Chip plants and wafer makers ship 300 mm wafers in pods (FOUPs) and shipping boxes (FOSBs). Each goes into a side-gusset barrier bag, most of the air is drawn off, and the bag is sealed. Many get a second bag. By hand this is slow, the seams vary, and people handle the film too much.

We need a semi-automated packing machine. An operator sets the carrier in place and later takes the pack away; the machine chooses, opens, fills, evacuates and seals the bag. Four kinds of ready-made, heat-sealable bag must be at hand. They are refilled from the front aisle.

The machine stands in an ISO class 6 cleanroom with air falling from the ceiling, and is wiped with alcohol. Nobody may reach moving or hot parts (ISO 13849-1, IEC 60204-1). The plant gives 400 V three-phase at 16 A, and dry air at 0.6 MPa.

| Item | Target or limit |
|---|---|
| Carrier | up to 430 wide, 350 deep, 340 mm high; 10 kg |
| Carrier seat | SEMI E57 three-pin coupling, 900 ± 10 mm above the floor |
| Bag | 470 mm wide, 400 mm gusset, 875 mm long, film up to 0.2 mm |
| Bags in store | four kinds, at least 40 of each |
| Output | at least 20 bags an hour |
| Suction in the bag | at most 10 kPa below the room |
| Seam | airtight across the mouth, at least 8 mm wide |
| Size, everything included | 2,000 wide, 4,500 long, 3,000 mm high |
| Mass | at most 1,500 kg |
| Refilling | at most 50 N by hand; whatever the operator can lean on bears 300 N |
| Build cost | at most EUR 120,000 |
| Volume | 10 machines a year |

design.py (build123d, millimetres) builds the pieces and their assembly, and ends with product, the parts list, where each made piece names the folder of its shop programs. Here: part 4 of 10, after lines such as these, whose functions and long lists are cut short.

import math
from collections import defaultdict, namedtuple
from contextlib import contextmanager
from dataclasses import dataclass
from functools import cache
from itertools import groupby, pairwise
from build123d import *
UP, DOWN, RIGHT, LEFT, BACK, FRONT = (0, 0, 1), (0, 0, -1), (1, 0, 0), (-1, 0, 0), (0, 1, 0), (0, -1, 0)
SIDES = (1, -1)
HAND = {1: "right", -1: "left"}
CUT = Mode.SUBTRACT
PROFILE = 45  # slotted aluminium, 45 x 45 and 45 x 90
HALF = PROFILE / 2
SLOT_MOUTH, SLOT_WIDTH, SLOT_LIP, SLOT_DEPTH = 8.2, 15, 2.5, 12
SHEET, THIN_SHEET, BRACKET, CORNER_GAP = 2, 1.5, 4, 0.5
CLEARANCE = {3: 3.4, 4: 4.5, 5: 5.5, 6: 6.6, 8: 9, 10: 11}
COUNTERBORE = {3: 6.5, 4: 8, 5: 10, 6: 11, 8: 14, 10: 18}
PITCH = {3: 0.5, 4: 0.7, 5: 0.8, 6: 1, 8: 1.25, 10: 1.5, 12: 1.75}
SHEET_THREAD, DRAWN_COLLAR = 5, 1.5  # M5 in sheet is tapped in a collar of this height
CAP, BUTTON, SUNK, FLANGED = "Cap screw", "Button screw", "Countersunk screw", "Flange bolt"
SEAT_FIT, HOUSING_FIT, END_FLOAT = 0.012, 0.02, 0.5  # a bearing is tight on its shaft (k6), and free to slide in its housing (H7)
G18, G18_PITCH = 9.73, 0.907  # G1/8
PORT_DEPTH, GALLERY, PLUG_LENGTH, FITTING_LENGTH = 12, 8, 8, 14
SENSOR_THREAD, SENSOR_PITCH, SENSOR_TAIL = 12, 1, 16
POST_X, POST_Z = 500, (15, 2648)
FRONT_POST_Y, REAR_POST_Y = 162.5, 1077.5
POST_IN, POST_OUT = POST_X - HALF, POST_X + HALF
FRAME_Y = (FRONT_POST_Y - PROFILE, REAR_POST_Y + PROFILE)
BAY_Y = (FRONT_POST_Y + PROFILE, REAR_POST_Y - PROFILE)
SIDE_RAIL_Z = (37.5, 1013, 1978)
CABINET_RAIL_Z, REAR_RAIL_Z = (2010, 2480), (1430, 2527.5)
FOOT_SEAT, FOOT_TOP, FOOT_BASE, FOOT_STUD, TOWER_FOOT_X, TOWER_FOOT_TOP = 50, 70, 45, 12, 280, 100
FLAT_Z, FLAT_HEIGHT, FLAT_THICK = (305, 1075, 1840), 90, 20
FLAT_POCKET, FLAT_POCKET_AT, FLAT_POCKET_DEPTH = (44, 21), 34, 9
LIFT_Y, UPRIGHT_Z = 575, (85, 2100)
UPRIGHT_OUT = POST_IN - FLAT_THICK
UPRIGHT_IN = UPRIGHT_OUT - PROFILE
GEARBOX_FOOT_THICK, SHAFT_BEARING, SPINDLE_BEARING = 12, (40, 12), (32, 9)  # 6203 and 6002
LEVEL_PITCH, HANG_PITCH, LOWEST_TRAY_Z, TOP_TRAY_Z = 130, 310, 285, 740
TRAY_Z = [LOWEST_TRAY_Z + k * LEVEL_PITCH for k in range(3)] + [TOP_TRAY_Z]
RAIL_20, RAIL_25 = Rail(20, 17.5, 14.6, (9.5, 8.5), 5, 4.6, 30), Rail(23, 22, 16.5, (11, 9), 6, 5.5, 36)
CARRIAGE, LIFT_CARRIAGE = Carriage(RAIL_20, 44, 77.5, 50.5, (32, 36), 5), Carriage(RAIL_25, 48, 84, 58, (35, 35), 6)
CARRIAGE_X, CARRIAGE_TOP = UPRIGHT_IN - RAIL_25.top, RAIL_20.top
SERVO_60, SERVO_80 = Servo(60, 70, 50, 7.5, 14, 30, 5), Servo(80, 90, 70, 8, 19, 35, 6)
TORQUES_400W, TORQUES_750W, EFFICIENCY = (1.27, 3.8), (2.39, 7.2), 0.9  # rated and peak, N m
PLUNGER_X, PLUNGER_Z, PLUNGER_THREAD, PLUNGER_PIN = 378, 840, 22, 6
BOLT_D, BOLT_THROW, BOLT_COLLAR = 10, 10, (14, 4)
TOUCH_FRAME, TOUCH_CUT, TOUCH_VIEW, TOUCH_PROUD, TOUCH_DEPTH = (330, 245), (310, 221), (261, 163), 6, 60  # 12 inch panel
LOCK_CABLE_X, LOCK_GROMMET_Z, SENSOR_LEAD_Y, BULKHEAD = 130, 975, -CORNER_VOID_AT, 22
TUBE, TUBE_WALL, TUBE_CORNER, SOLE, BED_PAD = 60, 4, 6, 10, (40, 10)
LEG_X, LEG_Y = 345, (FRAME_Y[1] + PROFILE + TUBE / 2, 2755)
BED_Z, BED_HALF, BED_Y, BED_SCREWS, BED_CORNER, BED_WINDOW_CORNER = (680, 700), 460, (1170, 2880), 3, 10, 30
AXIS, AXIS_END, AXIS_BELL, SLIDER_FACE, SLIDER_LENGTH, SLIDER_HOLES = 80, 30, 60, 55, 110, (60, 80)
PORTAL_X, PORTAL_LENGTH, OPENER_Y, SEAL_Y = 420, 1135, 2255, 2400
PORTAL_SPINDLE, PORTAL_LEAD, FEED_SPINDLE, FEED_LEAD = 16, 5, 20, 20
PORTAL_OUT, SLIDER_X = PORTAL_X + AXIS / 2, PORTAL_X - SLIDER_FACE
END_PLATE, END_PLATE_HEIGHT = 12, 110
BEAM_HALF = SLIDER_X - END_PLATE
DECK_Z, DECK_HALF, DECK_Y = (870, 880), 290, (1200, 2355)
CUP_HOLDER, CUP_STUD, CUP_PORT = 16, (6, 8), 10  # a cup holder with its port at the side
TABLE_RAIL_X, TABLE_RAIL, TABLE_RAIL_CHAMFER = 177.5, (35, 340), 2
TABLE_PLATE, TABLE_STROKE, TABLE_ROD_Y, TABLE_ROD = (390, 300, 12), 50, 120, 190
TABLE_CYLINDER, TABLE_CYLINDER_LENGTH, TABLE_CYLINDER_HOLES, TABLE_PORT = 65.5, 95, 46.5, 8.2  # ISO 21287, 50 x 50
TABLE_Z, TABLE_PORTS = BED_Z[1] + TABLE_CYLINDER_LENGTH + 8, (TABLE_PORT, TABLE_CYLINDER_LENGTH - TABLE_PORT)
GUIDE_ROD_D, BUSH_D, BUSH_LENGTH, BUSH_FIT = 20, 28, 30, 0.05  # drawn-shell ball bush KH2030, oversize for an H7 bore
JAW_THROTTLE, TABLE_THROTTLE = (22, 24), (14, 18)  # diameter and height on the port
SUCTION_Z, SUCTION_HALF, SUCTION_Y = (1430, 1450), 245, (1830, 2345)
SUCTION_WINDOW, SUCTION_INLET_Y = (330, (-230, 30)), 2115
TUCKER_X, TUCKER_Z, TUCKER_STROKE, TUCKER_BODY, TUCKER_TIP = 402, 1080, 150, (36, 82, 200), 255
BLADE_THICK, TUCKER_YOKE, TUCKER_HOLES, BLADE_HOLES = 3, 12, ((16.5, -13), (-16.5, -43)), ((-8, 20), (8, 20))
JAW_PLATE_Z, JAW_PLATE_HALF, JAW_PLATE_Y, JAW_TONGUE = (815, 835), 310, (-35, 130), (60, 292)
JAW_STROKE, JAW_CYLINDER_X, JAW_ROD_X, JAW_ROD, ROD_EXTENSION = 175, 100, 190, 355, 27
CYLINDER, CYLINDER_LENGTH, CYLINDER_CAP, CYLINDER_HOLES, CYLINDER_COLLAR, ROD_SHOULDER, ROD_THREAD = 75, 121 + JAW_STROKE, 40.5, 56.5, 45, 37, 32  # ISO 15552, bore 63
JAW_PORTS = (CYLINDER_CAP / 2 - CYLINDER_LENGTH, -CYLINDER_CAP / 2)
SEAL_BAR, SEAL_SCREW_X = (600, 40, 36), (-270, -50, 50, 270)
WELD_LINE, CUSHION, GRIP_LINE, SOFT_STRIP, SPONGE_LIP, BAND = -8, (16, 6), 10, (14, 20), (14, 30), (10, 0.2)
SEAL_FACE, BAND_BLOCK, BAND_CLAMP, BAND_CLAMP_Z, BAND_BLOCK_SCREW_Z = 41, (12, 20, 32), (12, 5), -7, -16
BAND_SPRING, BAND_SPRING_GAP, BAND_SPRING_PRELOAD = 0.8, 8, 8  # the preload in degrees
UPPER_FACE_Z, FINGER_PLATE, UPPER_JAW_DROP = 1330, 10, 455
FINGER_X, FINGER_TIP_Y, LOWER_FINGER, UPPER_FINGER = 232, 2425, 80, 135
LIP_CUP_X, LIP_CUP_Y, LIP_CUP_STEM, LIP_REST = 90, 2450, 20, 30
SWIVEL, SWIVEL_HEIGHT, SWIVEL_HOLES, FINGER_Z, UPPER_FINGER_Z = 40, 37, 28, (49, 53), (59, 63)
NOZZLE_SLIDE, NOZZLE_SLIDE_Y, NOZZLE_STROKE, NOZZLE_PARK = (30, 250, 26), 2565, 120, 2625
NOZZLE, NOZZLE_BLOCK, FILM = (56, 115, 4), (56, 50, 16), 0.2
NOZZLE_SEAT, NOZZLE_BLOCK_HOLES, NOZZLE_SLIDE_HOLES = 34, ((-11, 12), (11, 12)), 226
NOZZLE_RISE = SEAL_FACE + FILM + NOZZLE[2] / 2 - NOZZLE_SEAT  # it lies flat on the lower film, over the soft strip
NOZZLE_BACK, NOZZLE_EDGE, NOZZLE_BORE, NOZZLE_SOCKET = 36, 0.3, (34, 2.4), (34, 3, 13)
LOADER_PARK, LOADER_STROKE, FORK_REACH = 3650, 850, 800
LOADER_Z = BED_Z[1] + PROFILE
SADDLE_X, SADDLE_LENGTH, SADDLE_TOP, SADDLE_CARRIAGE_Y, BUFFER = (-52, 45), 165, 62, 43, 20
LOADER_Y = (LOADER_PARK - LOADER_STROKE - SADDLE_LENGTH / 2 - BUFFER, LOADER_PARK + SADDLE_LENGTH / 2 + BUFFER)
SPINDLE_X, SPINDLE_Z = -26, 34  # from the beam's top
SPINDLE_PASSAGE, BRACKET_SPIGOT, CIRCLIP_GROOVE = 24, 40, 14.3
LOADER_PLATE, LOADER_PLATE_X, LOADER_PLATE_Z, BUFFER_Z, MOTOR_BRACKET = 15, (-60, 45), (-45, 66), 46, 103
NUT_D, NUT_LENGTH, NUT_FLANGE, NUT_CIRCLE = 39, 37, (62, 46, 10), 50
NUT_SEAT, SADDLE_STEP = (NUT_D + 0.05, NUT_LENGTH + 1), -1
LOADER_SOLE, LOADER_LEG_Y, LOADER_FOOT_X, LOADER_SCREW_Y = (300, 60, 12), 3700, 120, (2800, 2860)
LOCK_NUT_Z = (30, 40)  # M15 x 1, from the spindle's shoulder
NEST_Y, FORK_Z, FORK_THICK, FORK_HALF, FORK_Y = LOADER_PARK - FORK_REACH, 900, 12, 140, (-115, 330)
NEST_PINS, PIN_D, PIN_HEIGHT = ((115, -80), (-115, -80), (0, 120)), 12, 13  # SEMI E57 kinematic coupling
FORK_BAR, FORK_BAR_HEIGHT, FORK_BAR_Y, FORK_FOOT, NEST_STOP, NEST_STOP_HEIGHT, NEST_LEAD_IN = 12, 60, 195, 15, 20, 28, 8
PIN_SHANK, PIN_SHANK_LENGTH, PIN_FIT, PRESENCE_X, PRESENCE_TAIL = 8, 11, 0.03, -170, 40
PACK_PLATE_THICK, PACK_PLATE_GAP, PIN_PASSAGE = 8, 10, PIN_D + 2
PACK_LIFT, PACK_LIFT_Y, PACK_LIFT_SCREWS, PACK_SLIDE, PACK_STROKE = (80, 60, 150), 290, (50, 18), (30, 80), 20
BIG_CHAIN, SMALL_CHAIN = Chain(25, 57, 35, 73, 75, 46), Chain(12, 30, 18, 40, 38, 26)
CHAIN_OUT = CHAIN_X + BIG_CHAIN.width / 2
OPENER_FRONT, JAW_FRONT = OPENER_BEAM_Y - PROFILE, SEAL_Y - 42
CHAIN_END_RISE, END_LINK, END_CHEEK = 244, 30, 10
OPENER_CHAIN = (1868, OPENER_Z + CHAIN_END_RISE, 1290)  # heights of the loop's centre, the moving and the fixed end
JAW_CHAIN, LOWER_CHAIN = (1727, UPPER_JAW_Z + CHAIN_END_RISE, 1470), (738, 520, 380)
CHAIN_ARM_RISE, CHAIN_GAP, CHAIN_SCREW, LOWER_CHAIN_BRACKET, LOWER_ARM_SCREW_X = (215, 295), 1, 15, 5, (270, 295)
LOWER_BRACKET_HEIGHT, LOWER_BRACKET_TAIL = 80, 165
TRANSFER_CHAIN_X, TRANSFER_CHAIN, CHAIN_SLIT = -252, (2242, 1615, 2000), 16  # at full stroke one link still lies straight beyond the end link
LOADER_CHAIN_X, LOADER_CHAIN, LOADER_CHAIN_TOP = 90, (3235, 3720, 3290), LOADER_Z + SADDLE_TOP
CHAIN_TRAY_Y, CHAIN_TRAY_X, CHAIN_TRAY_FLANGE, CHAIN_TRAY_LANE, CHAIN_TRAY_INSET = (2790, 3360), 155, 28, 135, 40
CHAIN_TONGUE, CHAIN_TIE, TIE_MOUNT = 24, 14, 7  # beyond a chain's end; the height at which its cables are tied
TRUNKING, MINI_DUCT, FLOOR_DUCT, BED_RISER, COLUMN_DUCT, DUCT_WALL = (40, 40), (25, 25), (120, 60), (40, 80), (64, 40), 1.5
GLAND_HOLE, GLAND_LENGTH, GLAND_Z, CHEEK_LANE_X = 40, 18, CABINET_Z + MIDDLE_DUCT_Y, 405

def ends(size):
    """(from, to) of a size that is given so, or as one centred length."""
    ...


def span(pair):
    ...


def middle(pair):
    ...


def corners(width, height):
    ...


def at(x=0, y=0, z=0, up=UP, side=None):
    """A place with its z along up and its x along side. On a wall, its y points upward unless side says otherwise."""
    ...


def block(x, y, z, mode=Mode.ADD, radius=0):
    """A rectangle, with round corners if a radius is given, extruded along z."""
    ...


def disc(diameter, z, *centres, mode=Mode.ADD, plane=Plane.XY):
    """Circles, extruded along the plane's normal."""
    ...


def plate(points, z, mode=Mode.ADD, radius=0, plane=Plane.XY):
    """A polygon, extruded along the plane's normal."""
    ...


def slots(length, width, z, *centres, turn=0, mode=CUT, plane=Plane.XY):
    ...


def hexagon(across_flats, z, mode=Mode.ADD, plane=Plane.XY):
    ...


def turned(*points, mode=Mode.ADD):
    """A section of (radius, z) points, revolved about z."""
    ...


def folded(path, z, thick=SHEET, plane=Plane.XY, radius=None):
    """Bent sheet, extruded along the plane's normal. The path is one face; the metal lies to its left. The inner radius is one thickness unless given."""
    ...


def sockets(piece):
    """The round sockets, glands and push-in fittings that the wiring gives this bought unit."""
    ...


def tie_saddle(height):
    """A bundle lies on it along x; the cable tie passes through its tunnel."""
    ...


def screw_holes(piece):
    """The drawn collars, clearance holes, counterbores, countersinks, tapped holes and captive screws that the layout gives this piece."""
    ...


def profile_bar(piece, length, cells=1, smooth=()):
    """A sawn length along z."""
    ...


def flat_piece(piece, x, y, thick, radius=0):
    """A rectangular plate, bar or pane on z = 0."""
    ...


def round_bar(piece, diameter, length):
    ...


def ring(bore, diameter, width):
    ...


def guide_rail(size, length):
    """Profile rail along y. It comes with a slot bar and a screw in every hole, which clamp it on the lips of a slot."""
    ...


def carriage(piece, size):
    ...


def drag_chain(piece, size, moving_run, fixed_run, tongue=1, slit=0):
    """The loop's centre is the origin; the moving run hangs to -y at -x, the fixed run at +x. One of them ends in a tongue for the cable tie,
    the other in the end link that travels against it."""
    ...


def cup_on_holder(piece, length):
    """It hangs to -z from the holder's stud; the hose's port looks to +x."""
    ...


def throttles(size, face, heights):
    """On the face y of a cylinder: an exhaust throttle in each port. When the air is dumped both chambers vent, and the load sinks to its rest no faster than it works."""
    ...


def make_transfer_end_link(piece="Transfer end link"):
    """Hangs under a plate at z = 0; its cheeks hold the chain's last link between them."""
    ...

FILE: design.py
def make_table_cylinder():
    with BuildPart() as body:
        block(TABLE_CYLINDER, TABLE_CYLINDER, (0, TABLE_CYLINDER_LENGTH), radius=7)
        disc(50, (15, 30 + TABLE_STROKE), mode=CUT)
        disc(16.1, (15, TABLE_CYLINDER_LENGTH), mode=CUT)
        throttles(TABLE_THROTTLE, TABLE_CYLINDER / 2, TABLE_PORTS)
        sockets("Table cylinder")
        screw_holes("Table cylinder")
    return body.part


def make_table_piston():
    with BuildPart() as rod:
        disc(49.9, (15, 30))
        disc(16, (30, TABLE_Z - BED_Z[1]))
        screw_holes("Table piston")
    return rod.part


def make_table_plate():
    return flat_piece("Table plate", *TABLE_PLATE, radius=10)


def make_table_rail():
    with BuildPart() as rail:
        block(*TABLE_RAIL, (0, DECK_Z[1] - 1 - TABLE_Z - TABLE_PLATE[2]), radius=8)
        chamfer(rail.edges().group_by(Axis.Z)[-1], TABLE_RAIL_CHAMFER)
        screw_holes("Table rail")
    return rail.part


def make_table_rod():
    return round_bar("Table rod", GUIDE_ROD_D, TABLE_ROD)


def make_ball_bush():
    return ring(GUIDE_ROD_D + 0.04, BUSH_D + BUSH_FIT, BUSH_LENGTH)


# ---------------------------------------------------------------- Opener, tuckers and jaws


def make_opener_beam():
    return profile_bar("Opener beam", 2 * BEAM_HALF, 2)


def make_opener_end_plate():
    return flat_piece("Opener end plate", (OPENER_FRONT - OPENER_Y, AXIS / 2 - 1), END_PLATE_HEIGHT, END_PLATE)


def make_suction_plate():
    with BuildPart() as part:
        block(2 * SUCTION_HALF, span(SUCTION_Y), (0, span(SUCTION_Z)), radius=12)
        block(*SUCTION_WINDOW, (0, span(SUCTION_Z)), CUT, 20)
        screw_holes("Suction plate")
    return part.part


def make_tucker_cylinder():
    """Guided cylinder; its front face lies on z = 0."""
    with BuildPart() as body:
        block(TUCKER_BODY[0], TUCKER_BODY[1], (-TUCKER_BODY[2], 0), radius=3)
        disc(20, (-30 - TUCKER_STROKE, -20), mode=CUT)
        disc(10.1, (-20, 0), mode=CUT)
        disc(12.1, (-TUCKER_BODY[2], 0), (0, -29), (0, 29), mode=CUT)
        sockets("Tucker cylinder")
        screw_holes("Tucker cylinder")
    return body.part


def make_tucker_yoke():
    with BuildPart() as yoke:
        block(TUCKER_BODY[0] - 6, TUCKER_BODY[1] - 2, (2, TUCKER_YOKE), radius=3)
        disc(19.9, (-30 - TUCKER_STROKE, -20 - TUCKER_STROKE))
        disc(10, (-20 - TUCKER_STROKE, 2))
        disc(12, (-TUCKER_BODY[2], 2), (0, -29), (0, 29))
        screw_holes("Tucker yoke")
    return yoke.part


def make_tucker_blade():
    """Its flange lies on the yoke at z = 0, its round nose points to +z."""
    reach, width = TUCKER_X - TUCKER_YOKE - TUCKER_TIP, TUCKER_BODY[0] - 6
    with BuildPart() as blade:
        folded([(-BLADE_THICK / 2, reach - width / 2), (-BLADE_THICK / 2, 0), (38, 0)], width, BLADE_THICK, Plane.YZ)
        disc(width, BLADE_THICK, (0, reach - width / 2), plane=Plane.XZ)
        screw_holes("Tucker blade")
    return blade.part


def make_jaw_beam():
    return profile_bar("Jaw beam", 2 * BEAM_HALF, 2)


def make_jaw_end_plate():
    return flat_piece("Jaw end plate", 2 * (SEAL_Y - JAW_FRONT), END_PLATE_HEIGHT, END_PLATE)


def make_finger_plate():
    ear, reach = SWIVEL / 2 + 5, FINGER_TIP_Y + UPPER_FINGER - SEAL_Y + SWIVEL / 2 + 5
    half = [(JAW_PLATE_HALF, -HALF), (JAW_PLATE_HALF, HALF), (FINGER_X + ear, HALF), (FINGER_X + ear, reach), (FINGER_X - ear, reach), (FINGER_X - ear, LIP_CUP_Y - SEAL_Y + CUP_HOLDER)]
    with BuildPart() as part:
        plate(half + [(-x, y) for x, y in half[::-1]], (0, FINGER_PLATE), radius=5)
        screw_holes("Finger plate")
    return part.part


def make_jaw_plate():
    with BuildPart() as part:
        half = [(JAW_PLATE_HALF, JAW_PLATE_Y[0]), (JAW_PLATE_HALF, JAW_PLATE_Y[1]), (JAW_TONGUE[0] / 2, JAW_PLATE_Y[1]), (JAW_TONGUE[0] / 2, JAW_TONGUE[1])]
        plate(half + [(-x, y) for x, y in half[::-1]], (0, span(JAW_PLATE_Z)), radius=6)
        screw_holes("Jaw plate")
    return part.part


def make_jaw_cylinder():
    with BuildPart() as body:
        block(CYLINDER - 3, CYLINDER - 3, (-CYLINDER_LENGTH, 0), radius=9)
        for z in (-CYLINDER_CAP, -CYLINDER_LENGTH):
            block(CYLINDER, CYLINDER, (z, z + CYLINDER_CAP), radius=7)
        disc(CYLINDER_COLLAR, (0, 27))
        disc(63, (CYLINDER_CAP - CYLINDER_LENGTH, -CYLINDER_CAP), mode=CUT)
        disc(20.1, (-CYLINDER_CAP, 27), mode=CUT)
        throttles(JAW_THROTTLE, CYLINDER / 2, JAW_PORTS)
        sockets("Jaw cylinder")
        screw_holes("Jaw cylinder")
    return body.part


def make_jaw_piston():
    with BuildPart() as rod:
        disc(62.9, (CYLINDER_CAP - CYLINDER_LENGTH, -CYLINDER_CAP - JAW_STROKE))
        disc(20, (-CYLINDER_CAP - JAW_STROKE, ROD_SHOULDER))
        disc(16, (ROD_SHOULDER, ROD_SHOULDER + ROD_THREAD))
    return rod.part


def make_rod_extension():
    with BuildPart() as extension:
        hexagon(ROD_EXTENSION, (0, JAW_PLATE_Z[0] - BED_Z[0] - ROD_SHOULDER))
        screw_holes("Rod extension")
    return extension.part


def make_jaw_rod():
    return round_bar("Jaw rod", GUIDE_ROD_D, JAW_ROD)


CUSHION_Z, SOFT_STRIP_Z = SEAL_FACE - 1 - CUSHION[1], SEAL_FACE - SOFT_STRIP[1]
BAND_FACE = CUSHION_Z + CUSHION[1] + BAND[1]


def make_seal_bar():
    with BuildPart() as bar:
        block(SEAL_BAR[0], SEAL_BAR[1], (0, SEAL_BAR[2]))
        for line, (width, _), floor in ((WELD_LINE, CUSHION, CUSHION_Z), (GRIP_LINE, SOFT_STRIP, SOFT_STRIP_Z)):
            block(SEAL_BAR[0], (line - width / 2, line + width / 2), (floor, SEAL_BAR[2]), CUT)
        screw_holes("Seal bar")
    return bar.part


def make_seal_cushion():
    return flat_piece("Seal cushion", SEAL_BAR[0], *CUSHION)


def make_soft_strip():
    """The lower jaw's lip, on which film and nozzle lie."""
    return flat_piece("Soft strip", SEAL_BAR[0], *SOFT_STRIP)


def make_sponge_lip():
    """The upper jaw's lip. It is squeezed 19% beside the nozzle, 33% over it, and 39% with about 400 N when the bands meet. Closed-cell silicone sponge"""
    return flat_piece("Sponge lip", SEAL_BAR[0], *SPONGE_LIP)


def make_lip_cup():
    """Holds the upper film by its edge, from the opening of the bag until the lips have shut."""
    return cup_on_holder("Lip cup", LIP_CUP_STEM)


def make_lip_rest():
    """A lip cup presses the bag's edge on it to take hold."""
    return rubber_buffer(LIP_REST)


def make_band_block():
    return flat_piece("Band block", *BAND_BLOCK)


def make_heater_band():
    """Its ends are copper-plated for 45, so that they stay cold on the blocks and under the screws."""
    length = SEAL_BAR[0] + 2 * (BAND_BLOCK[0] + BAND_SPRING_GAP + BAND_SPRING)
    with BuildPart() as band:
        block(length + 2 * BAND[1], BAND[0], (-14, BAND[1]))
        block(length, BAND[0], (-14, 0), CUT)
        screw_holes("Heater band")
    return band.part


def make_band_spring():
    """One at each end keeps the band taut with 45 N, and takes up 1 mm of its growth when hot. The origin is the block's upper outer edge."""
    foot, leg = -BAND_BLOCK[2] - BAND_SPRING, BAND_SPRING_GAP + BAND_SPRING
    with BuildPart() as spring:
        folded([(2 - BAND_BLOCK[0], foot), (leg, foot), (leg, 0)], BAND_BLOCK[1], BAND_SPRING, Plane.XZ, 4 * BAND_SPRING)
        screw_holes("Band spring")
    return spring.part


def make_band_nut():
    return flat_piece("Band nut", BAND_BLOCK[1], *BAND_CLAMP)


def make_swivel_actuator():
    with BuildPart() as body:
        block(SWIVEL, SWIVEL, (0, SWIVEL_HEIGHT), radius=4)
        disc(24.2, (7.9, 28.1), mode=CUT)
        disc(8.1, (8, SWIVEL_HEIGHT), mode=CUT)
        sockets("Swivel actuator")
        screw_holes("Swivel actuator")
    return body.part


def swivel_shaft(seat):
    with BuildPart() as shaft:
        disc(24, (8, 28))
        disc(8, (28, seat[1]))
        block((-4, -3), 8, seat, CUT)  # flat
    return shaft.part


def make_swivel_shaft():
    return swivel_shaft(FINGER_Z)


def make_long_swivel_shaft():
    return swivel_shaft(UPPER_FINGER_Z)


def finger(length):
    with BuildPart() as part:
        with BuildSketch():
            Circle(9)
            with Locations((length / 2, 0)):
                SlotOverall(length, 10)
            Circle(3.99, mode=CUT)  # press fit
            with Locations((-4, 0)):
                Rectangle(2, 8)  # bears on the shaft's flat
        extrude(amount=span(FINGER_Z))
    return part.part


def make_lower_finger():
    return finger(LOWER_FINGER)


def make_upper_finger():
    return finger(UPPER_FINGER)


def make_nozzle_cylinder():
    """Rodless, along y."""
    with BuildPart() as body:
        block(NOZZLE_SLIDE[0], NOZZLE_SLIDE[1], (0, NOZZLE_SLIDE[2]))
        disc(16, NOZZLE_STROKE + 80, (0, 12), mode=CUT, plane=Plane.XZ)
        block(6, NOZZLE_STROKE + 80, (12, NOZZLE_SLIDE[2]), CUT)
        sockets("Nozzle cylinder")
        screw_holes("Nozzle cylinder")
    return body.part


def make_nozzle_carriage():
    with BuildPart() as part:
        disc(15.9, 80, (0, 12), plane=Plane.XZ)
        block(5.9, NOZZLE_BLOCK[1], (12, NOZZLE_SLIDE[2] + 1))
        block(NOZZLE_SLIDE[0], NOZZLE_BLOCK[1], (NOZZLE_SLIDE[2] + 0.05, NOZZLE_SEAT))
        screw_holes("Nozzle carriage")
    return part.part


def make_nozzle_block():
    with BuildPart() as part:
        block(NOZZLE_BLOCK[0], NOZZLE_BLOCK[1], (0, NOZZLE_BLOCK[2]))
        slots(*NOZZLE_SOCKET[:2], (NOZZLE_BLOCK[1] / 2 - NOZZLE_SOCKET[2], NOZZLE_BLOCK[1] / 2), (0, NOZZLE_RISE), plane=Plane.XZ)
        screw_holes("Nozzle block")
    return part.part


def nozzle_section():
    low = -NOZZLE[2] / 2
    half = [(NOZZLE[0] / 2, low), (NOZZLE[0] / 2, low + NOZZLE_EDGE), (NOZZLE_BACK / 2, -low)]
    return half + [(-x, y) for x, y in half[::-1]]


def make_nozzle():
    """Flat below, with feathered flanks that the sponge lip can follow."""
    with BuildPart() as nozzle:
        plate(nozzle_section(), (0, NOZZLE[1]))
        slots(*NOZZLE_BORE, (0, NOZZLE[1]))
    return nozzle.part


def standing_chain(piece, heights, tongue=1):
    return drag_chain(piece, BIG_CHAIN, heights[0] - heights[1] - END_LINK * (tongue > 0), heights[0] - heights[2] - END_LINK * (tongue < 0), tongue)


def make_chain_end_link():
    """The last link of a standing chain, with its foot on z = 0 and a tongue for the cable tie. The chain goes on toward +y."""
    wall, saddle = (BIG_CHAIN.height - BIG_CHAIN.inner_height) / 2, tie_saddle(TIE_MOUNT)
    with BuildPart() as link:
        block(BIG_CHAIN.width, (0, END_LINK), (0, CHAIN_GAP + BIG_CHAIN.height))
        block(BIG_CHAIN.inner_width, (0, END_LINK), (CHAIN_GAP + wall, CHAIN_GAP + wall + BIG_CHAIN.inner_height), CUT)
        block(BIG_CHAIN.inner_width, (-CHAIN_TONGUE, 0), (0, 3))
        with Locations(at(y=-CHAIN_TIE, side=BACK)):
            add(saddle)
        screw_holes("Chain end link")
    return link.part


def make_opener_chain():
    return standing_chain("Opener chain", OPENER_CHAIN)


def make_upper_jaw_chain():
    return standing_chain("Upper jaw chain", JAW_CHAIN)


def make_lower_jaw_chain():
    return standing_chain("Lower jaw chain", LOWER_CHAIN, -1)


def make_chain_arm():
    """From an end plate's front edge, at the origin, up and out to a chain's moving end."""
    out, (low, top) = CHAIN_OUT - SLIDER_X + END_PLATE / 2, CHAIN_ARM_RISE
    with BuildPart() as arm:
        plate([(-25, -30), (15, -30), (15, low), (out, low), (out, top), (-25, top)], (0, BRACKET), radius=5)
        screw_holes("Chain arm")
    return arm.part


def make_lower_chain_arm():
    """From the jaw plate's rear corner, at the origin, out and down to the chain's moving end."""
    out, low = CHAIN_OUT - JAW_PLATE_HALF, LOWER_CHAIN[1] - middle(JAW_PLATE_Z)
    with BuildPart() as arm:
        plate([(-50, 10), (-50, -30), (out - BIG_CHAIN.width, -30), (out - BIG_CHAIN.width, low), (out, low), (out, 10)], (0, BRACKET), radius=4)
        screw_holes("Lower chain arm")
    return arm.part


def chain_bracket(piece, leg, height):
    """An angle from a column's outer face to the back of a chain's fixed end."""
    with BuildPart() as bracket:
        folded([(CHAIN_OUT - PORTAL_OUT, BRACKET), (0, BRACKET), (0, -leg)], height, BRACKET)
        screw_holes(piece)
    return bracket.part


def make_opener_chain_bracket():
    return chain_bracket("Opener chain bracket", 90, (-50, 40))


def make_jaw_chain_bracket():
    return chain_bracket("Jaw chain bracket", 170, (-50, 130))


def make_lower_chain_bracket():
    """From a rear leg, at the origin, out to the chain's fixed end; the lines are tied to its tail."""
    out, (low, top) = CHAIN_OUT - LEG_X, ends(LOWER_BRACKET_HEIGHT)
    inner = out - BIG_CHAIN.width
    with BuildPart() as bracket:
        plate([(-TUBE / 2, top), (-TUBE / 2, low), (inner, low), (inner, -LOWER_BRACKET_TAIL), (out, -LOWER_BRACKET_TAIL), (out, top)], (0, LOWER_CHAIN_BRACKET), radius=4)
        screw_holes("Lower chain bracket")
    return bracket.part


# ---------------------------------------------------------------- Loader


def make_loader_beam():
    return profile_bar("Loader beam", span(LOADER_Y), 2)


def make_loader_leg():
    return profile_bar("Loader leg", BED_Z[1] - FOOT_SEAT - LOADER_SOLE[2], 2)


def make_loader_sole():
    return flat_piece("Loader sole", *LOADER_SOLE, radius=8)


def make_loader_rail():
    return guide_rail(RAIL_20, span(LOADER_Y) - 2)


def make_loader_carriage():
    return carriage("Loader carriage", CARRIAGE)


def loader_plate(piece, *bores):
    """Closes an end of the beam; the origin is the middle of the beam's upper edge."""
    with BuildPart() as part:
        block(LOADER_PLATE_X, LOADER_PLATE_Z, (0, LOADER_PLATE), radius=3)
        for diameter, z in bores:
            disc(diameter, z, (SPINDLE_X, SPINDLE_Z), mode=CUT)
        screw_holes(piece)
    return part.part


def make_loader_drive_plate():
    return loader_plate("Loader drive plate", (BRACKET_SPIGOT + HOUSING_FIT, (0, LOADER_PLATE)))


def make_loader_end_plate():
    return loader_plate("Loader end plate", (SPINDLE_BEARING[0] + HOUSING_FIT, (0, LOADER_PLATE)))  # a 6002 bearing floats in it


def make_spindle_bearing_outer():
    return ring(20.6, *SPINDLE_BEARING)


def make_spindle_bearing_inner():
    return ring(15, 20.4, SPINDLE_BEARING[1])


def make_loader_spindle():
    """Ball screw 20 x 20; its shoulder at the fixed bearing lies on z = 0."""
    thread = span(LOADER_Y) + 2 * LOADER_PLATE - SPINDLE_BEARING[1]
    with BuildPart() as spindle:
        disc(FEED_SPINDLE, (0, thread))
        disc(15 + SEAT_FIT, (-LOCK_NUT_Z[0], thread + 13))
        disc(15, (-LOCK_NUT_Z[1], -LOCK_NUT_Z[0]))
        disc(12, (-60, -LOCK_NUT_Z[1]))
        groove = thread + SPINDLE_BEARING[1]
        turned((CIRCLIP_GROOVE / 2, groove), (8, groove), (8, groove + 1.1), (CIRCLIP_GROOVE / 2, groove + 1.1), mode=CUT)
    return spindle.part


def make_circlip():
    """DIN 471, 15 x 1."""
    with BuildPart() as clip:
        disc(17.8, (0, 1), (0, 0.45))
        block(10, (-10.5, -5), (0, 1), radius=1)
        disc(CIRCLIP_GROOVE, (0, 1), mode=CUT)
        block(3.3, (-11, 0), (0, 1), CUT)
        disc(1.7, (0, 1), (-3.3, -8.7), (3.3, -8.7), mode=CUT)
    return clip.part


def make_loader_nut():
    with BuildPart() as nut:
        disc(NUT_FLANGE[0], (-NUT_FLANGE[2], 0))
        block(NUT_FLANGE[1], NUT_FLANGE[0], (-NUT_FLANGE[2], 0), Mode.INTERSECT)
        disc(NUT_D, (0, NUT_LENGTH))
        disc(FEED_SPINDLE + 0.4, (-NUT_FLANGE[2], NUT_LENGTH), mode=CUT)
        screw_holes("Loader nut")
    return nut.part


def make_motor_bracket():
    """Fixed bearing and motor mount in one; it seats on z = 0, the motor at +z."""
    with BuildPart() as bracket:
        block(SERVO_60.square + 2, SERVO_60.square + 2, (0, MOTOR_BRACKET), radius=4)
        disc(BRACKET_SPIGOT, (-6, 0))
        disc(24.1, (-6, LOCK_NUT_Z[0]), mode=CUT)
        disc(32.1, (4.95, 25.05), mode=CUT)
        disc(SERVO_60.spigot, (LOCK_NUT_Z[0] - 1, MOTOR_BRACKET), mode=CUT)
        block(SERVO_60.square + 2, 28, (48, MOTOR_BRACKET - 12), CUT)  # windows to the coupling
        screw_holes("Motor bracket")
    return bracket.part


def make_fixed_bearing():
    with BuildPart() as bearing:
        turned((7.5, 0), (12, 0), (12, 5), (16, 5), (16, 25), (12, 25), (12, LOCK_NUT_Z[0]), (7.5, LOCK_NUT_Z[0]))
        hexagon(22, LOCK_NUT_Z)  # lock nut
        disc(15, LOCK_NUT_Z, mode=CUT)
    return bearing.part


def make_saddle():
    """x and z count from the middle of the beam's top."""
    with BuildPart() as saddle:
        block(SADDLE_X, SADDLE_LENGTH, (CARRIAGE_TOP, SADDLE_TOP))
        block((SADDLE_X[0], SADDLE_STEP), SADDLE_LENGTH, (6, CARRIAGE_TOP))
        disc(SPINDLE_PASSAGE, SADDLE_LENGTH, (SPINDLE_X, SPINDLE_Z), mode=CUT, plane=Plane.XZ)
        disc(NUT_SEAT[0], (SADDLE_LENGTH / 2 - NUT_SEAT[1], SADDLE_LENGTH / 2), (SPINDLE_X, SPINDLE_Z), mode=CUT, plane=Plane.XZ)
        screw_holes("Saddle")
    return saddle.part


def rubber_buffer(height):
    with BuildPart() as buffer:
        disc(20, (0, height))
        disc(6, (-10, 0))
    return buffer.part


def make_buffer():
    return rubber_buffer(BUFFER)


def make_fork_foot():
    return flat_piece("Fork foot", 2 * (FORK_HALF - FORK_BAR), SADDLE_LENGTH, FORK_FOOT)


def fork_bar(piece):
    """x runs from the carrier's centre to the rear, y up from the fork plate."""
    low, heel = LOADER_Z + SADDLE_TOP - FORK_Z, FORK_REACH + SADDLE_LENGTH / 2
    with BuildPart() as bar:
        plate([(FORK_BAR_Y, 0), (heel - SADDLE_LENGTH, 0), (heel - SADDLE_LENGTH, low), (heel, low), (heel, FORK_BAR_HEIGHT), (FORK_BAR_Y, FORK_BAR_HEIGHT)], FORK_BAR, radius=6)
        screw_holes(piece)
    return bar.part


def make_fork_bar():
    return fork_bar("Fork bar")


def make_fork_plate():
    with BuildPart() as part:
        block(2 * FORK_HALF, FORK_Y, (0, FORK_THICK), radius=15)
        screw_holes("Fork plate")
    return part.part


def pin_crown():
    return Edge.make_three_point_arc((PIN_D / 2, 7.5), (3.5, 11), (1, PIN_HEIGHT))


def make_nest_pin():
    """Its foot lies on z = 0; under it, it reaches through the pack plate to the fork plate."""
    shank, crown, seat, tip = (PIN_SHANK + PIN_FIT) / 2, pin_crown(), -PACK_PLATE_THICK, -PACK_PLATE_THICK - PIN_SHANK_LENGTH
    with BuildPart() as pin:
        with BuildSketch(Plane.XZ):
            with BuildLine():
                Polyline(crown @ 1, (0, PIN_HEIGHT), (0, tip), (shank - 0.5, tip), (shank, tip + 1), (shank, seat), (PIN_D / 2, seat), crown @ 0)
                add(crown)
            make_face()
        revolve(axis=Axis.Z)
    return pin.part


def make_nest_stop():
    with BuildPart() as stop:
        block(2 * (FORK_HALF - FORK_BAR), NEST_STOP_HEIGHT, (0, NEST_STOP))
        chamfer(stop.edges().group_by(Axis.Z)[-1].sort_by(Axis.Y)[-1], NEST_LEAD_IN)  # leads the carrier in
        screw_holes("Nest stop")
    return stop.part


def make_pack_plate():
    """It lies on the fork under a bare carrier. For a bagged one it rises over the pins, so that they don't pierce the film"""
    shoulder, tail = FORK_BAR_Y - PACK_PLATE_GAP, FORK_HALF - FORK_BAR - PACK_PLATE_GAP
    half = [(FORK_HALF, FORK_Y[0]), (FORK_HALF, shoulder), (tail, shoulder), (tail, PACK_LIFT_Y - PACK_LIFT[1] / 2 - 1)]
    with BuildPart() as part:
        plate(half + [(-x, y) for x, y in half[::-1]], (0, PACK_PLATE_THICK), radius=10)
        screw_holes("Pack plate")
    return part.part


def pack_guide(play, stroke, mode):
    """The T-shaped runner of the pack lift's slide, or its track."""
    face, z = -PACK_LIFT[1] / 2, (PACK_PLATE_THICK, PACK_PLATE_THICK + PACK_SLIDE[1] + stroke)
    block(20 + 2 * play, (face - 1, face + 10), z, mode)
    block(50 + 2 * play, (face + 10 - play, face + 25 + play), z, mode)


def make_pack_lift():
    """Electric mini slide. Its lead screw locks itself, so a pack stays clear of the pins when a door is opened."""
    with BuildPart() as case:
        block(*PACK_LIFT[:2], (0, PACK_LIFT[2]), radius=6)
        pack_guide(0.05, PACK_STROKE, CUT)
        sockets("Pack lift")
        screw_holes("Pack lift")
    return case.part


def make_pack_lift_slide():
    face = -PACK_LIFT[1] / 2
    with BuildPart() as runner:
        block(PACK_LIFT[0], (face - PACK_SLIDE[0], face - 1), (PACK_PLATE_THICK, PACK_PLATE_THICK + PACK_SLIDE[1]), radius=3)
        pack_guide(0, 0, Mode.ADD)
        screw_holes("Pack lift slide")
    return runner.part


def make_chain_tray():
    """The loader's chain lies on it. The origin is its upper face, on the beam's side."""
    with BuildPart() as tray:
        folded([(0, CHAIN_TRAY_FLANGE), (0, -BRACKET), (CHAIN_TRAY_X - PROFILE, -BRACKET)], span(CHAIN_TRAY_Y), BRACKET, Plane.XZ)
        screw_holes("Chain tray")
    return tray.part


def make_loader_chain():
    return drag_chain("Loader chain", SMALL_CHAIN, LOADER_CHAIN[1] - LOADER_CHAIN[0], LOADER_CHAIN[2] - LOADER_CHAIN[0], slit=CHAIN_SLIT)


def make_loader_end_link():
    return make_transfer_end_link("Loader end link")


def make_presence_sensor():
    with BuildPart() as sensor:
        disc(SENSOR_THREAD, (-PRESENCE_TAIL, span(BED_Z) - 1))
        hexagon(17, (-4, 0))
        sockets("Presence sensor")
    return sensor.part


# ---------------------------------------------------------------- Ducts, glands and fittings


def make_cable_duct(piece):
    """Closed trunking along x, with an outlet wherever a cable leaves."""
    length, width, height = DUCTS[piece]
    with BuildPart() as duct:
        block((0, length), width, (0, height))
        block((0, length), width - 2 * DUCT_WALL, (DUCT_WALL, height - DUCT_WALL), CUT)
        for outlet in OUTLETS[piece]:
            block(*outlet, CUT)
        screw_holes(piece)
    return duct.part


def make_cable_gland(piece):
    """Snaps into a wall whose outer face is z = 0; its insert closes round the bundle."""
    bore, r = GLAND_BORES[piece] / 2, GLAND_HOLE / 2
    with BuildPart() as gland:
        turned((bore, -6), (r - 1, -6), (r + 0.5, -SHEET), (r, -SHEET), (r, 0), (r + 6, 0), (r + 6, 5), (r + 2, 5), (r + 2, GLAND_LENGTH - 3), (r - 1, GLAND_LENGTH), (bore, GLAND_LENGTH))
    return gland.part


def make_slot_tie_mount():
    neck = SLOT_MOUTH / 2 - 0.1
    with BuildPart() as mount:
        add(tie_saddle(TIE_MOUNT))
        block(20, 20, (0, 2), radius=3)
        block(2 * neck, 2 * neck, (-SLOT_LIP, 0))
        with BuildSketch(Plane.XY.offset(-SLOT_LIP)):
            Rectangle(SLOT_MOUTH + 1, SLOT_MOUTH + 1)
        extrude(amount=-4, taper=20)  # barb
        block(2 * neck - 3, 2 * neck - 3, (-SLOT_DEPTH, 0), CUT)
    return mount.part


def push_in_fitting(hose):
    with BuildPart() as fitting:
        disc(G18, (-6, 0))
        hexagon(13, (0, 8))
        disc(hose + 5, (8, FITTING_LENGTH))
        disc(5, (-6, 0), mode=CUT)
        disc(hose, (0, FITTING_LENGTH), mode=CUT)
    return fitting.part


def make_push_in_fitting():
    return push_in_fitting(6)


def make_large_push_in_fitting():
    return push_in_fitting(8)


def make_air_bulkhead():
    with BuildPart() as union:
        hexagon(27, (0, 6))
        disc(BULKHEAD, (-BULKHEAD, 14))
        disc(GALLERY - 1, (-BULKHEAD, 14), mode=CUT)
    return union.part


def make_bulkhead_nut():
    with BuildPart() as nut:
        hexagon(27, (-6, 0))
        disc(BULKHEAD, (-6, 0), mode=CUT)
    return nut.part


# ---------------------------------------------------------------- Layout: copies, screws, joints and the order of assembly

Drilling = namedtuple("Drilling", "at way diameter depth mouth mouth_depth kind pitch")
PLACES, HOLES, COLLARS, THREADS, SECTIONS = defaultdict(list), defaultdict(list), defaultdict(list), defaultdict(list), {}  # by piece
DUCTS, GLAND_BORES, INLETS, OUTLETS, SOCKETS, CAPTIVE = {}, {}, {}, defaultdict(list), defaultdict(list), defaultdict(list)
BODIES = defaultdict(list, frame=[])
JOINS, JOINTS, STOPS, COUPLES, DRIVES, SLINGS, ROPES, ORDER = [], [], [], [], [], [], [], []
FRAMES, BODY, STEPS = [Location()], ["frame"], [ORDER]  # the last of each is the one being built in


@contextmanager
def stacked(stack, top):
    stack.append(top)
    yield
    stack.pop()


def within(place):
    return stacked(FRAMES, FRAMES[-1] * place)


def body(name):
    return stacked(BODY, name)


def spot(point, frame=None):
    return tuple(round(v, 3) + 0 for v in ((frame or FRAMES[-1]) * Pos(*point)).position)


def heading(way, frame=None):
    frame = frame or FRAMES[-1]
    return tuple(round(v, 5) + 0 for v in (frame * Pos(*way)).position - frame.position)


def step(copies, way, travel):
    """A way is a direction, a list of moves, or a word for what is formed in place."""
    if isinstance(way, str):
        STEPS[-1].append({"put": copies, "in_place": way})
    elif isinstance(way, list):
        STEPS[-1].append({"put": copies, "path": [heading(move) for move in way]})
    else:
        STEPS[-1].append({"put": copies, "from": heading(way), "travel": travel} if STEPS[-1] else {"put": copies})


def come_by(*moves):
    """What the last step puts would leave its place by these moves."""
    step(STEPS[-1].pop()["put"], list(moves), None)


def turn_first(point, axis, angle):
    """What the last step puts would leave its place by this turn."""
    STEPS[-1][-1]["turn"] = {"at": spot(point), "axis": heading(axis), "angle": angle}


@contextmanager
def group(name, way=UP, travel=100):
    steps = []
    with stacked(STEPS, steps):
        yield
    STEPS[-1].append({"group": name, "steps": steps})
    step(["@" + name], way, travel)


def also(piece, place=Location(), **joins):
    """One more copy in the last step. weld=copy, press=copy and the like join it."""
    PLACES[piece].append(FRAMES[-1] * place)
    copy = f"{piece}-{len(PLACES[piece])}"
    BODIES[BODY[-1]].append(copy)
    STEPS[-1][-1]["put"].append(copy)
    JOINS.extend([copy, other, kind] for kind, others in joins.items() for other in ([others] if isinstance(others, str) else others))
    return copy


def put(piece, place=Location(), way=UP, travel=50, **joins):
    step([], way, travel)
    return also(piece, place, **joins)


def put_all(piece, places, way=UP, travel=50, **joins):
    step([], way, travel)
    return [also(piece, place, **joins) for place in places]


def piece_of(copy):
    return copy.rsplit("-", 1)[0]


def place_of(copy):
    return PLACES[piece_of(copy)][int(copy.rsplit("-", 1)[1]) - 1]


def body_of(copy):
    return body(next(name for name, members in BODIES.items() if copy in members))


def drill(copy, point, way, diameter, depth, kind="through", mouth=0, mouth_depth=0, pitch=0):
    """A hole from a point on a face that looks toward way: through, counterbored, countersunk, tapped, reamed or a gallery."""
    piece, own = piece_of(copy), place_of(copy).inverse() * FRAMES[-1]
    hole = Drilling(spot(point, own), heading(-Vector(way), own), diameter, depth, mouth, mouth_depth, kind, pitch)
    if hole not in HOLES[piece]:
        HOLES[piece].append(hole)
        if pitch:
            first, last = (spot(Vector(point) - Vector(way) * run, own) for run in (max(depth - 2 * diameter, 0), depth))
            THREADS[piece].append({"male": False, "d": diameter, "pitch": pitch, "from": first, "to": last})

def tap(copy, point, way, diameter, depth, pitch=None):
    drill(copy, point, way, diameter, depth, "tapped", pitch=pitch or PITCH[diameter])


def ports(copy, points, way):
    """G1/8, for suction cups and hose fittings."""
    for point in points:
        tap(copy, point, way, G18, PORT_DEPTH, G18_PITCH)


def plugged_gallery(copy, point, way, length):
    """A screw plug with thread sealant shuts its mouth."""
    drill(copy, point, way, GALLERY, length, "gallery")
    ports(copy, [point], way)
    put("Screw plug", at(*point, way), way, 15)


def inlet(copy, point, way, piece="Push-in fitting"):
    ports(copy, [point], way)
    INLETS[piece_of(copy)] = put(piece, at(*point, way), way, 15)


def screws(kind, d, length, way, points, *stack, sunk=0, holes=CLEARANCE):
    """Screws from points on a face that looks toward way, through a stack of copies into its last."""
    put_all(f"{kind} M{d}x{length}", [at(*(Vector(point) - Vector(way) * sunk), way) for point in points], way, length + sunk + 2)
    mouth = ("countersunk", 2.24 * d, 0.62 * d) if kind == SUNK else ("counterbored", COUNTERBORE[d], sunk) if sunk else ()
    for point in points:
        for copy in stack[:-1]:
            drill(copy, point, way, holes[d], length + sunk, *(mouth if copy == stack[0] else ()))
        tap(stack[-1], point, way, d, length + sunk + 2.5 * PITCH[d])


def sheet_screws(kind, length, way, points, clamped, sheet, grip):
    """Through a copy that is grip thick, into collars that are drawn from the back of a sheet."""
    screws(kind, SHEET_THREAD, length, way, points, clamped, sheet)
    own = place_of(sheet).inverse() * FRAMES[-1]
    COLLARS[piece_of(sheet)] += [(spot(Vector(point) - Vector(way) * (grip + SHEET), own), heading(-Vector(way), own)) for point in points]


def captive_screws(d, length, way, points, unit, carrier, sunk, through):
    """The screws that a bought unit comes with, held in its own counterbores. Their threads begin where they leave it."""
    piece, own = piece_of(unit), place_of(unit).inverse() * FRAMES[-1]
    for point in points:
        tap(carrier, point, way, d, length + sunk + 2.5 * PITCH[d])
        screw = (spot(point, own), heading(-Vector(way), own), d, length, sunk)
        if screw not in CAPTIVE[piece]:
            CAPTIVE[piece].append(screw)
            first, last = (spot(Vector(point) - Vector(way) * run, own) for run in (through, sunk + length))
            THREADS[piece].append({"male": True, "d": d, "pitch": PITCH[d], "from": first, "to": last})


def bolts(way, points, *stack, cells=1):
    """M8 from a slot's floor across one or two cells of profile."""
    screws(CAP, 8, cells * PROFILE + 10, way, points, *stack, sunk=SLOT_DEPTH)


def feet(points, carrier, piece="Levelling foot", top=FOOT_TOP):
    put_all(piece, [at(x, y) for x, y in points], DOWN, top - FOOT_SEAT + 5)
    for x, y in points:
        tap(carrier, (x, y, FOOT_SEAT), DOWN, FOOT_STUD, top - FOOT_SEAT + 4.5)


def joint(name, kind, point, axis, travel, on, **words):
    """A joint to a new body of the same name, which is then built."""
    JOINTS.append({"name": name, "type": kind, "on": on or BODY[-1], "moves": name, "at": spot(point), "axis": heading(axis), **({"range": travel} if travel else {}), **words})
    return body(name)


def slide(name, axis, travel, point=(0, 0, 0), on=None, **words):
    return joint(name, "slide", point, axis, travel, on, **words)


def hinge(name, axis, travel=None, point=(0, 0, 0), on=None, **words):
    return joint(name, "hinge", point, axis, travel, on, **words)


def stops(name, low, high=None):
    """The pairs of copies that meet at the two ends of a joint's range."""
    travel = next(entry["range"] for entry in JOINTS if entry["name"] == name)
    STOPS.extend({"joint": name, "at": end, "between": pair} for end, pair in zip(travel, (low, high or low)))


def air_drive(name, case, output, force, speed):
    DRIVES.append({"joint": name, "by": [case, output], "rated": force, "peak": force, "speed": speed, "brake": False})
    stops(name, [output, case])


def servo_drive(name, motor, torques, lead, speed, brake, motors=1):
    """The lead is the slide's travel for one turn of the motor."""
    rated, peak = (round(motors * torque * 2000 * math.pi / lead * EFFICIENCY, -1) for torque in torques)
    DRIVES.append({"joint": name, "by": motor, "rated": rated, "peak": peak, "speed": speed, "brake": brake})


def fit_servo(piece, size, place, seat, rotor_body, hub):
    with within(place):
        case = put(piece, way=DOWN)
        with body(rotor_body):
            rotor = also(piece + " rotor", clamp=hub)
        pitch = size.circle / math.sqrt(2)
        screws(CAP, size.screw, 20, DOWN, [(x, y, -size.flange) for x, y in corners(pitch, pitch)], case, seat)
    return [case, rotor]


def fit_duct(piece, size, first, last, way, **joins):
    """From one point to another on a face that looks toward way."""
    run = Vector(last) - Vector(first)
    DUCTS[piece] = (run.length, *size)
    return put(piece, at(*first, way, tuple(run)), way, **joins)


def fit_touch_panel(place, sheet):
    with within(place):
        housing = put("Touch panel", travel=TOUCH_DEPTH + 5, snap=sheet)
        also("Touch panel bezel", glue=housing)
        also("Touch panel screen", glue=housing)


def out(s):
    return (s, 0, 0)


def front_post(s):
    return f"Front post {HAND[s]}-1"


def rear_post(s):
    return f"Rear post {HAND[s]}-1"


def upright(s):
    return f"Upright {HAND[s]}-1"


LEVELS = ["level 1", "level 2", "level 3", "lift"]
HATCH_FREE = {"index knob": PLUNGER_PIN, "hatch bolt": BOLT_THROW}


def lifted(rise):
    """The joints' values with the top level raised so far: each level below rests on the stack until its straps are taut."""
    moved = [max(0, TOP_TRAY_Z + rise - (3 - k) * HANG_PITCH - TRAY_Z[k]) for k in range(3)] + [rise]
    return {"lift": rise, **{LEVELS[k]: moved[k] - moved[k + 1] for k in (2, 1, 0)}}


def lay_out_tower_frame():
    for s in SIDES:
        with group(f"tower side {HAND[s]}", out(s)):
            put(f"Front post {HAND[s]}", at(s * POST_X, FRONT_POST_Y, POST_Z[0]))
            rails = put_all("Side rail", [at(s * POST_X, BAY_Y[0], z, BACK) for z in SIDE_RAIL_Z], BACK)
            put(f"Rear post {HAND[s]}", at(s * POST_X, REAR_POST_Y, POST_Z[0]), BACK)
            for rail, z in zip(rails, SIDE_RAIL_Z):
                bolts(FRONT, [(s * POST_X, FRAME_Y[0], z)], front_post(s), rail, cells=2)
                bolts(BACK, [(s * POST_X, FRAME_Y[1], z)], rear_post(s), rail, cells=2)
            flats = put_all("Side flat", [at(s * UPRIGHT_OUT, LIFT_Y, z, out(s), BACK) for z in FLAT_Z], out(-s))
            put(f"Upright {HAND[s]}", at(s * (UPRIGHT_IN + HALF), LIFT_Y, UPRIGHT_Z[0]), out(-s))
            for flat, z in zip(flats, FLAT_Z):
                screws(CAP, 8, 40, out(-s), [(s * UPRIGHT_OUT, FRONT_POST_Y + HALF, z)], flat, front_post(s))
                screws(CAP, 8, 40, out(-s), [(s * UPRIGHT_OUT, REAR_POST_Y - HALF, z)], flat, rear_post(s))
                screws(CAP, 8, 35, out(s), [(s * (POST_IN - FLAT_POCKET_DEPTH), LIFT_Y + a, z + b) for a, b in corners(PROFILE, PROFILE)], flat, upright(s))
        if s > 0:
            for piece, y, way in (("Front base beam", FRAME_Y[0] - HALF, FRONT), ("Rear base beam", FRAME_Y[1] + HALF, BACK)):
                with group(piece.lower(), way):
                    feet([(x, y) for x in (-TOWER_FOOT_X, TOWER_FOOT_X)], put(piece, at(-POST_OUT, y, FOOT_SEAT + PROFILE, RIGHT)), "Tower foot", TOWER_FOOT_TOP)
    cabinet_rails = put_all("Cabinet rail", [at(-POST_IN, FRAME_Y[0] + HALF, z, RIGHT) for z in CABINET_RAIL_Z], FRONT)
    rear_rails = put_all("Rear rail", [at(-POST_OUT, FRAME_Y[1] + HALF, z, RIGHT) for z in REAR_RAIL_Z], BACK)
    for s in SIDES:
        cores = [FOOT_SEAT + PROFILE + z for z in ends(PROFILE)]
        bolts(FRONT, [(s * POST_X, FRAME_Y[0] - PROFILE, z) for z in cores], "Front base beam-1", front_post(s))
        bolts(BACK, [(s * POST_X, FRAME_Y[1] + PROFILE, z) for z in cores], "Rear base beam-1", rear_post(s))
        for rail, z in zip(cabinet_rails, CABINET_RAIL_Z):
            bolts(out(s), [(s * POST_OUT, FRAME_Y[0] + HALF, z)], front_post(s), rail)
        for rail, z in zip(rear_rails, REAR_RAIL_Z):
            bolts(BACK, [(s * POST_X, FRAME_Y[1] + PROFILE, z)], rail, rear_post(s))
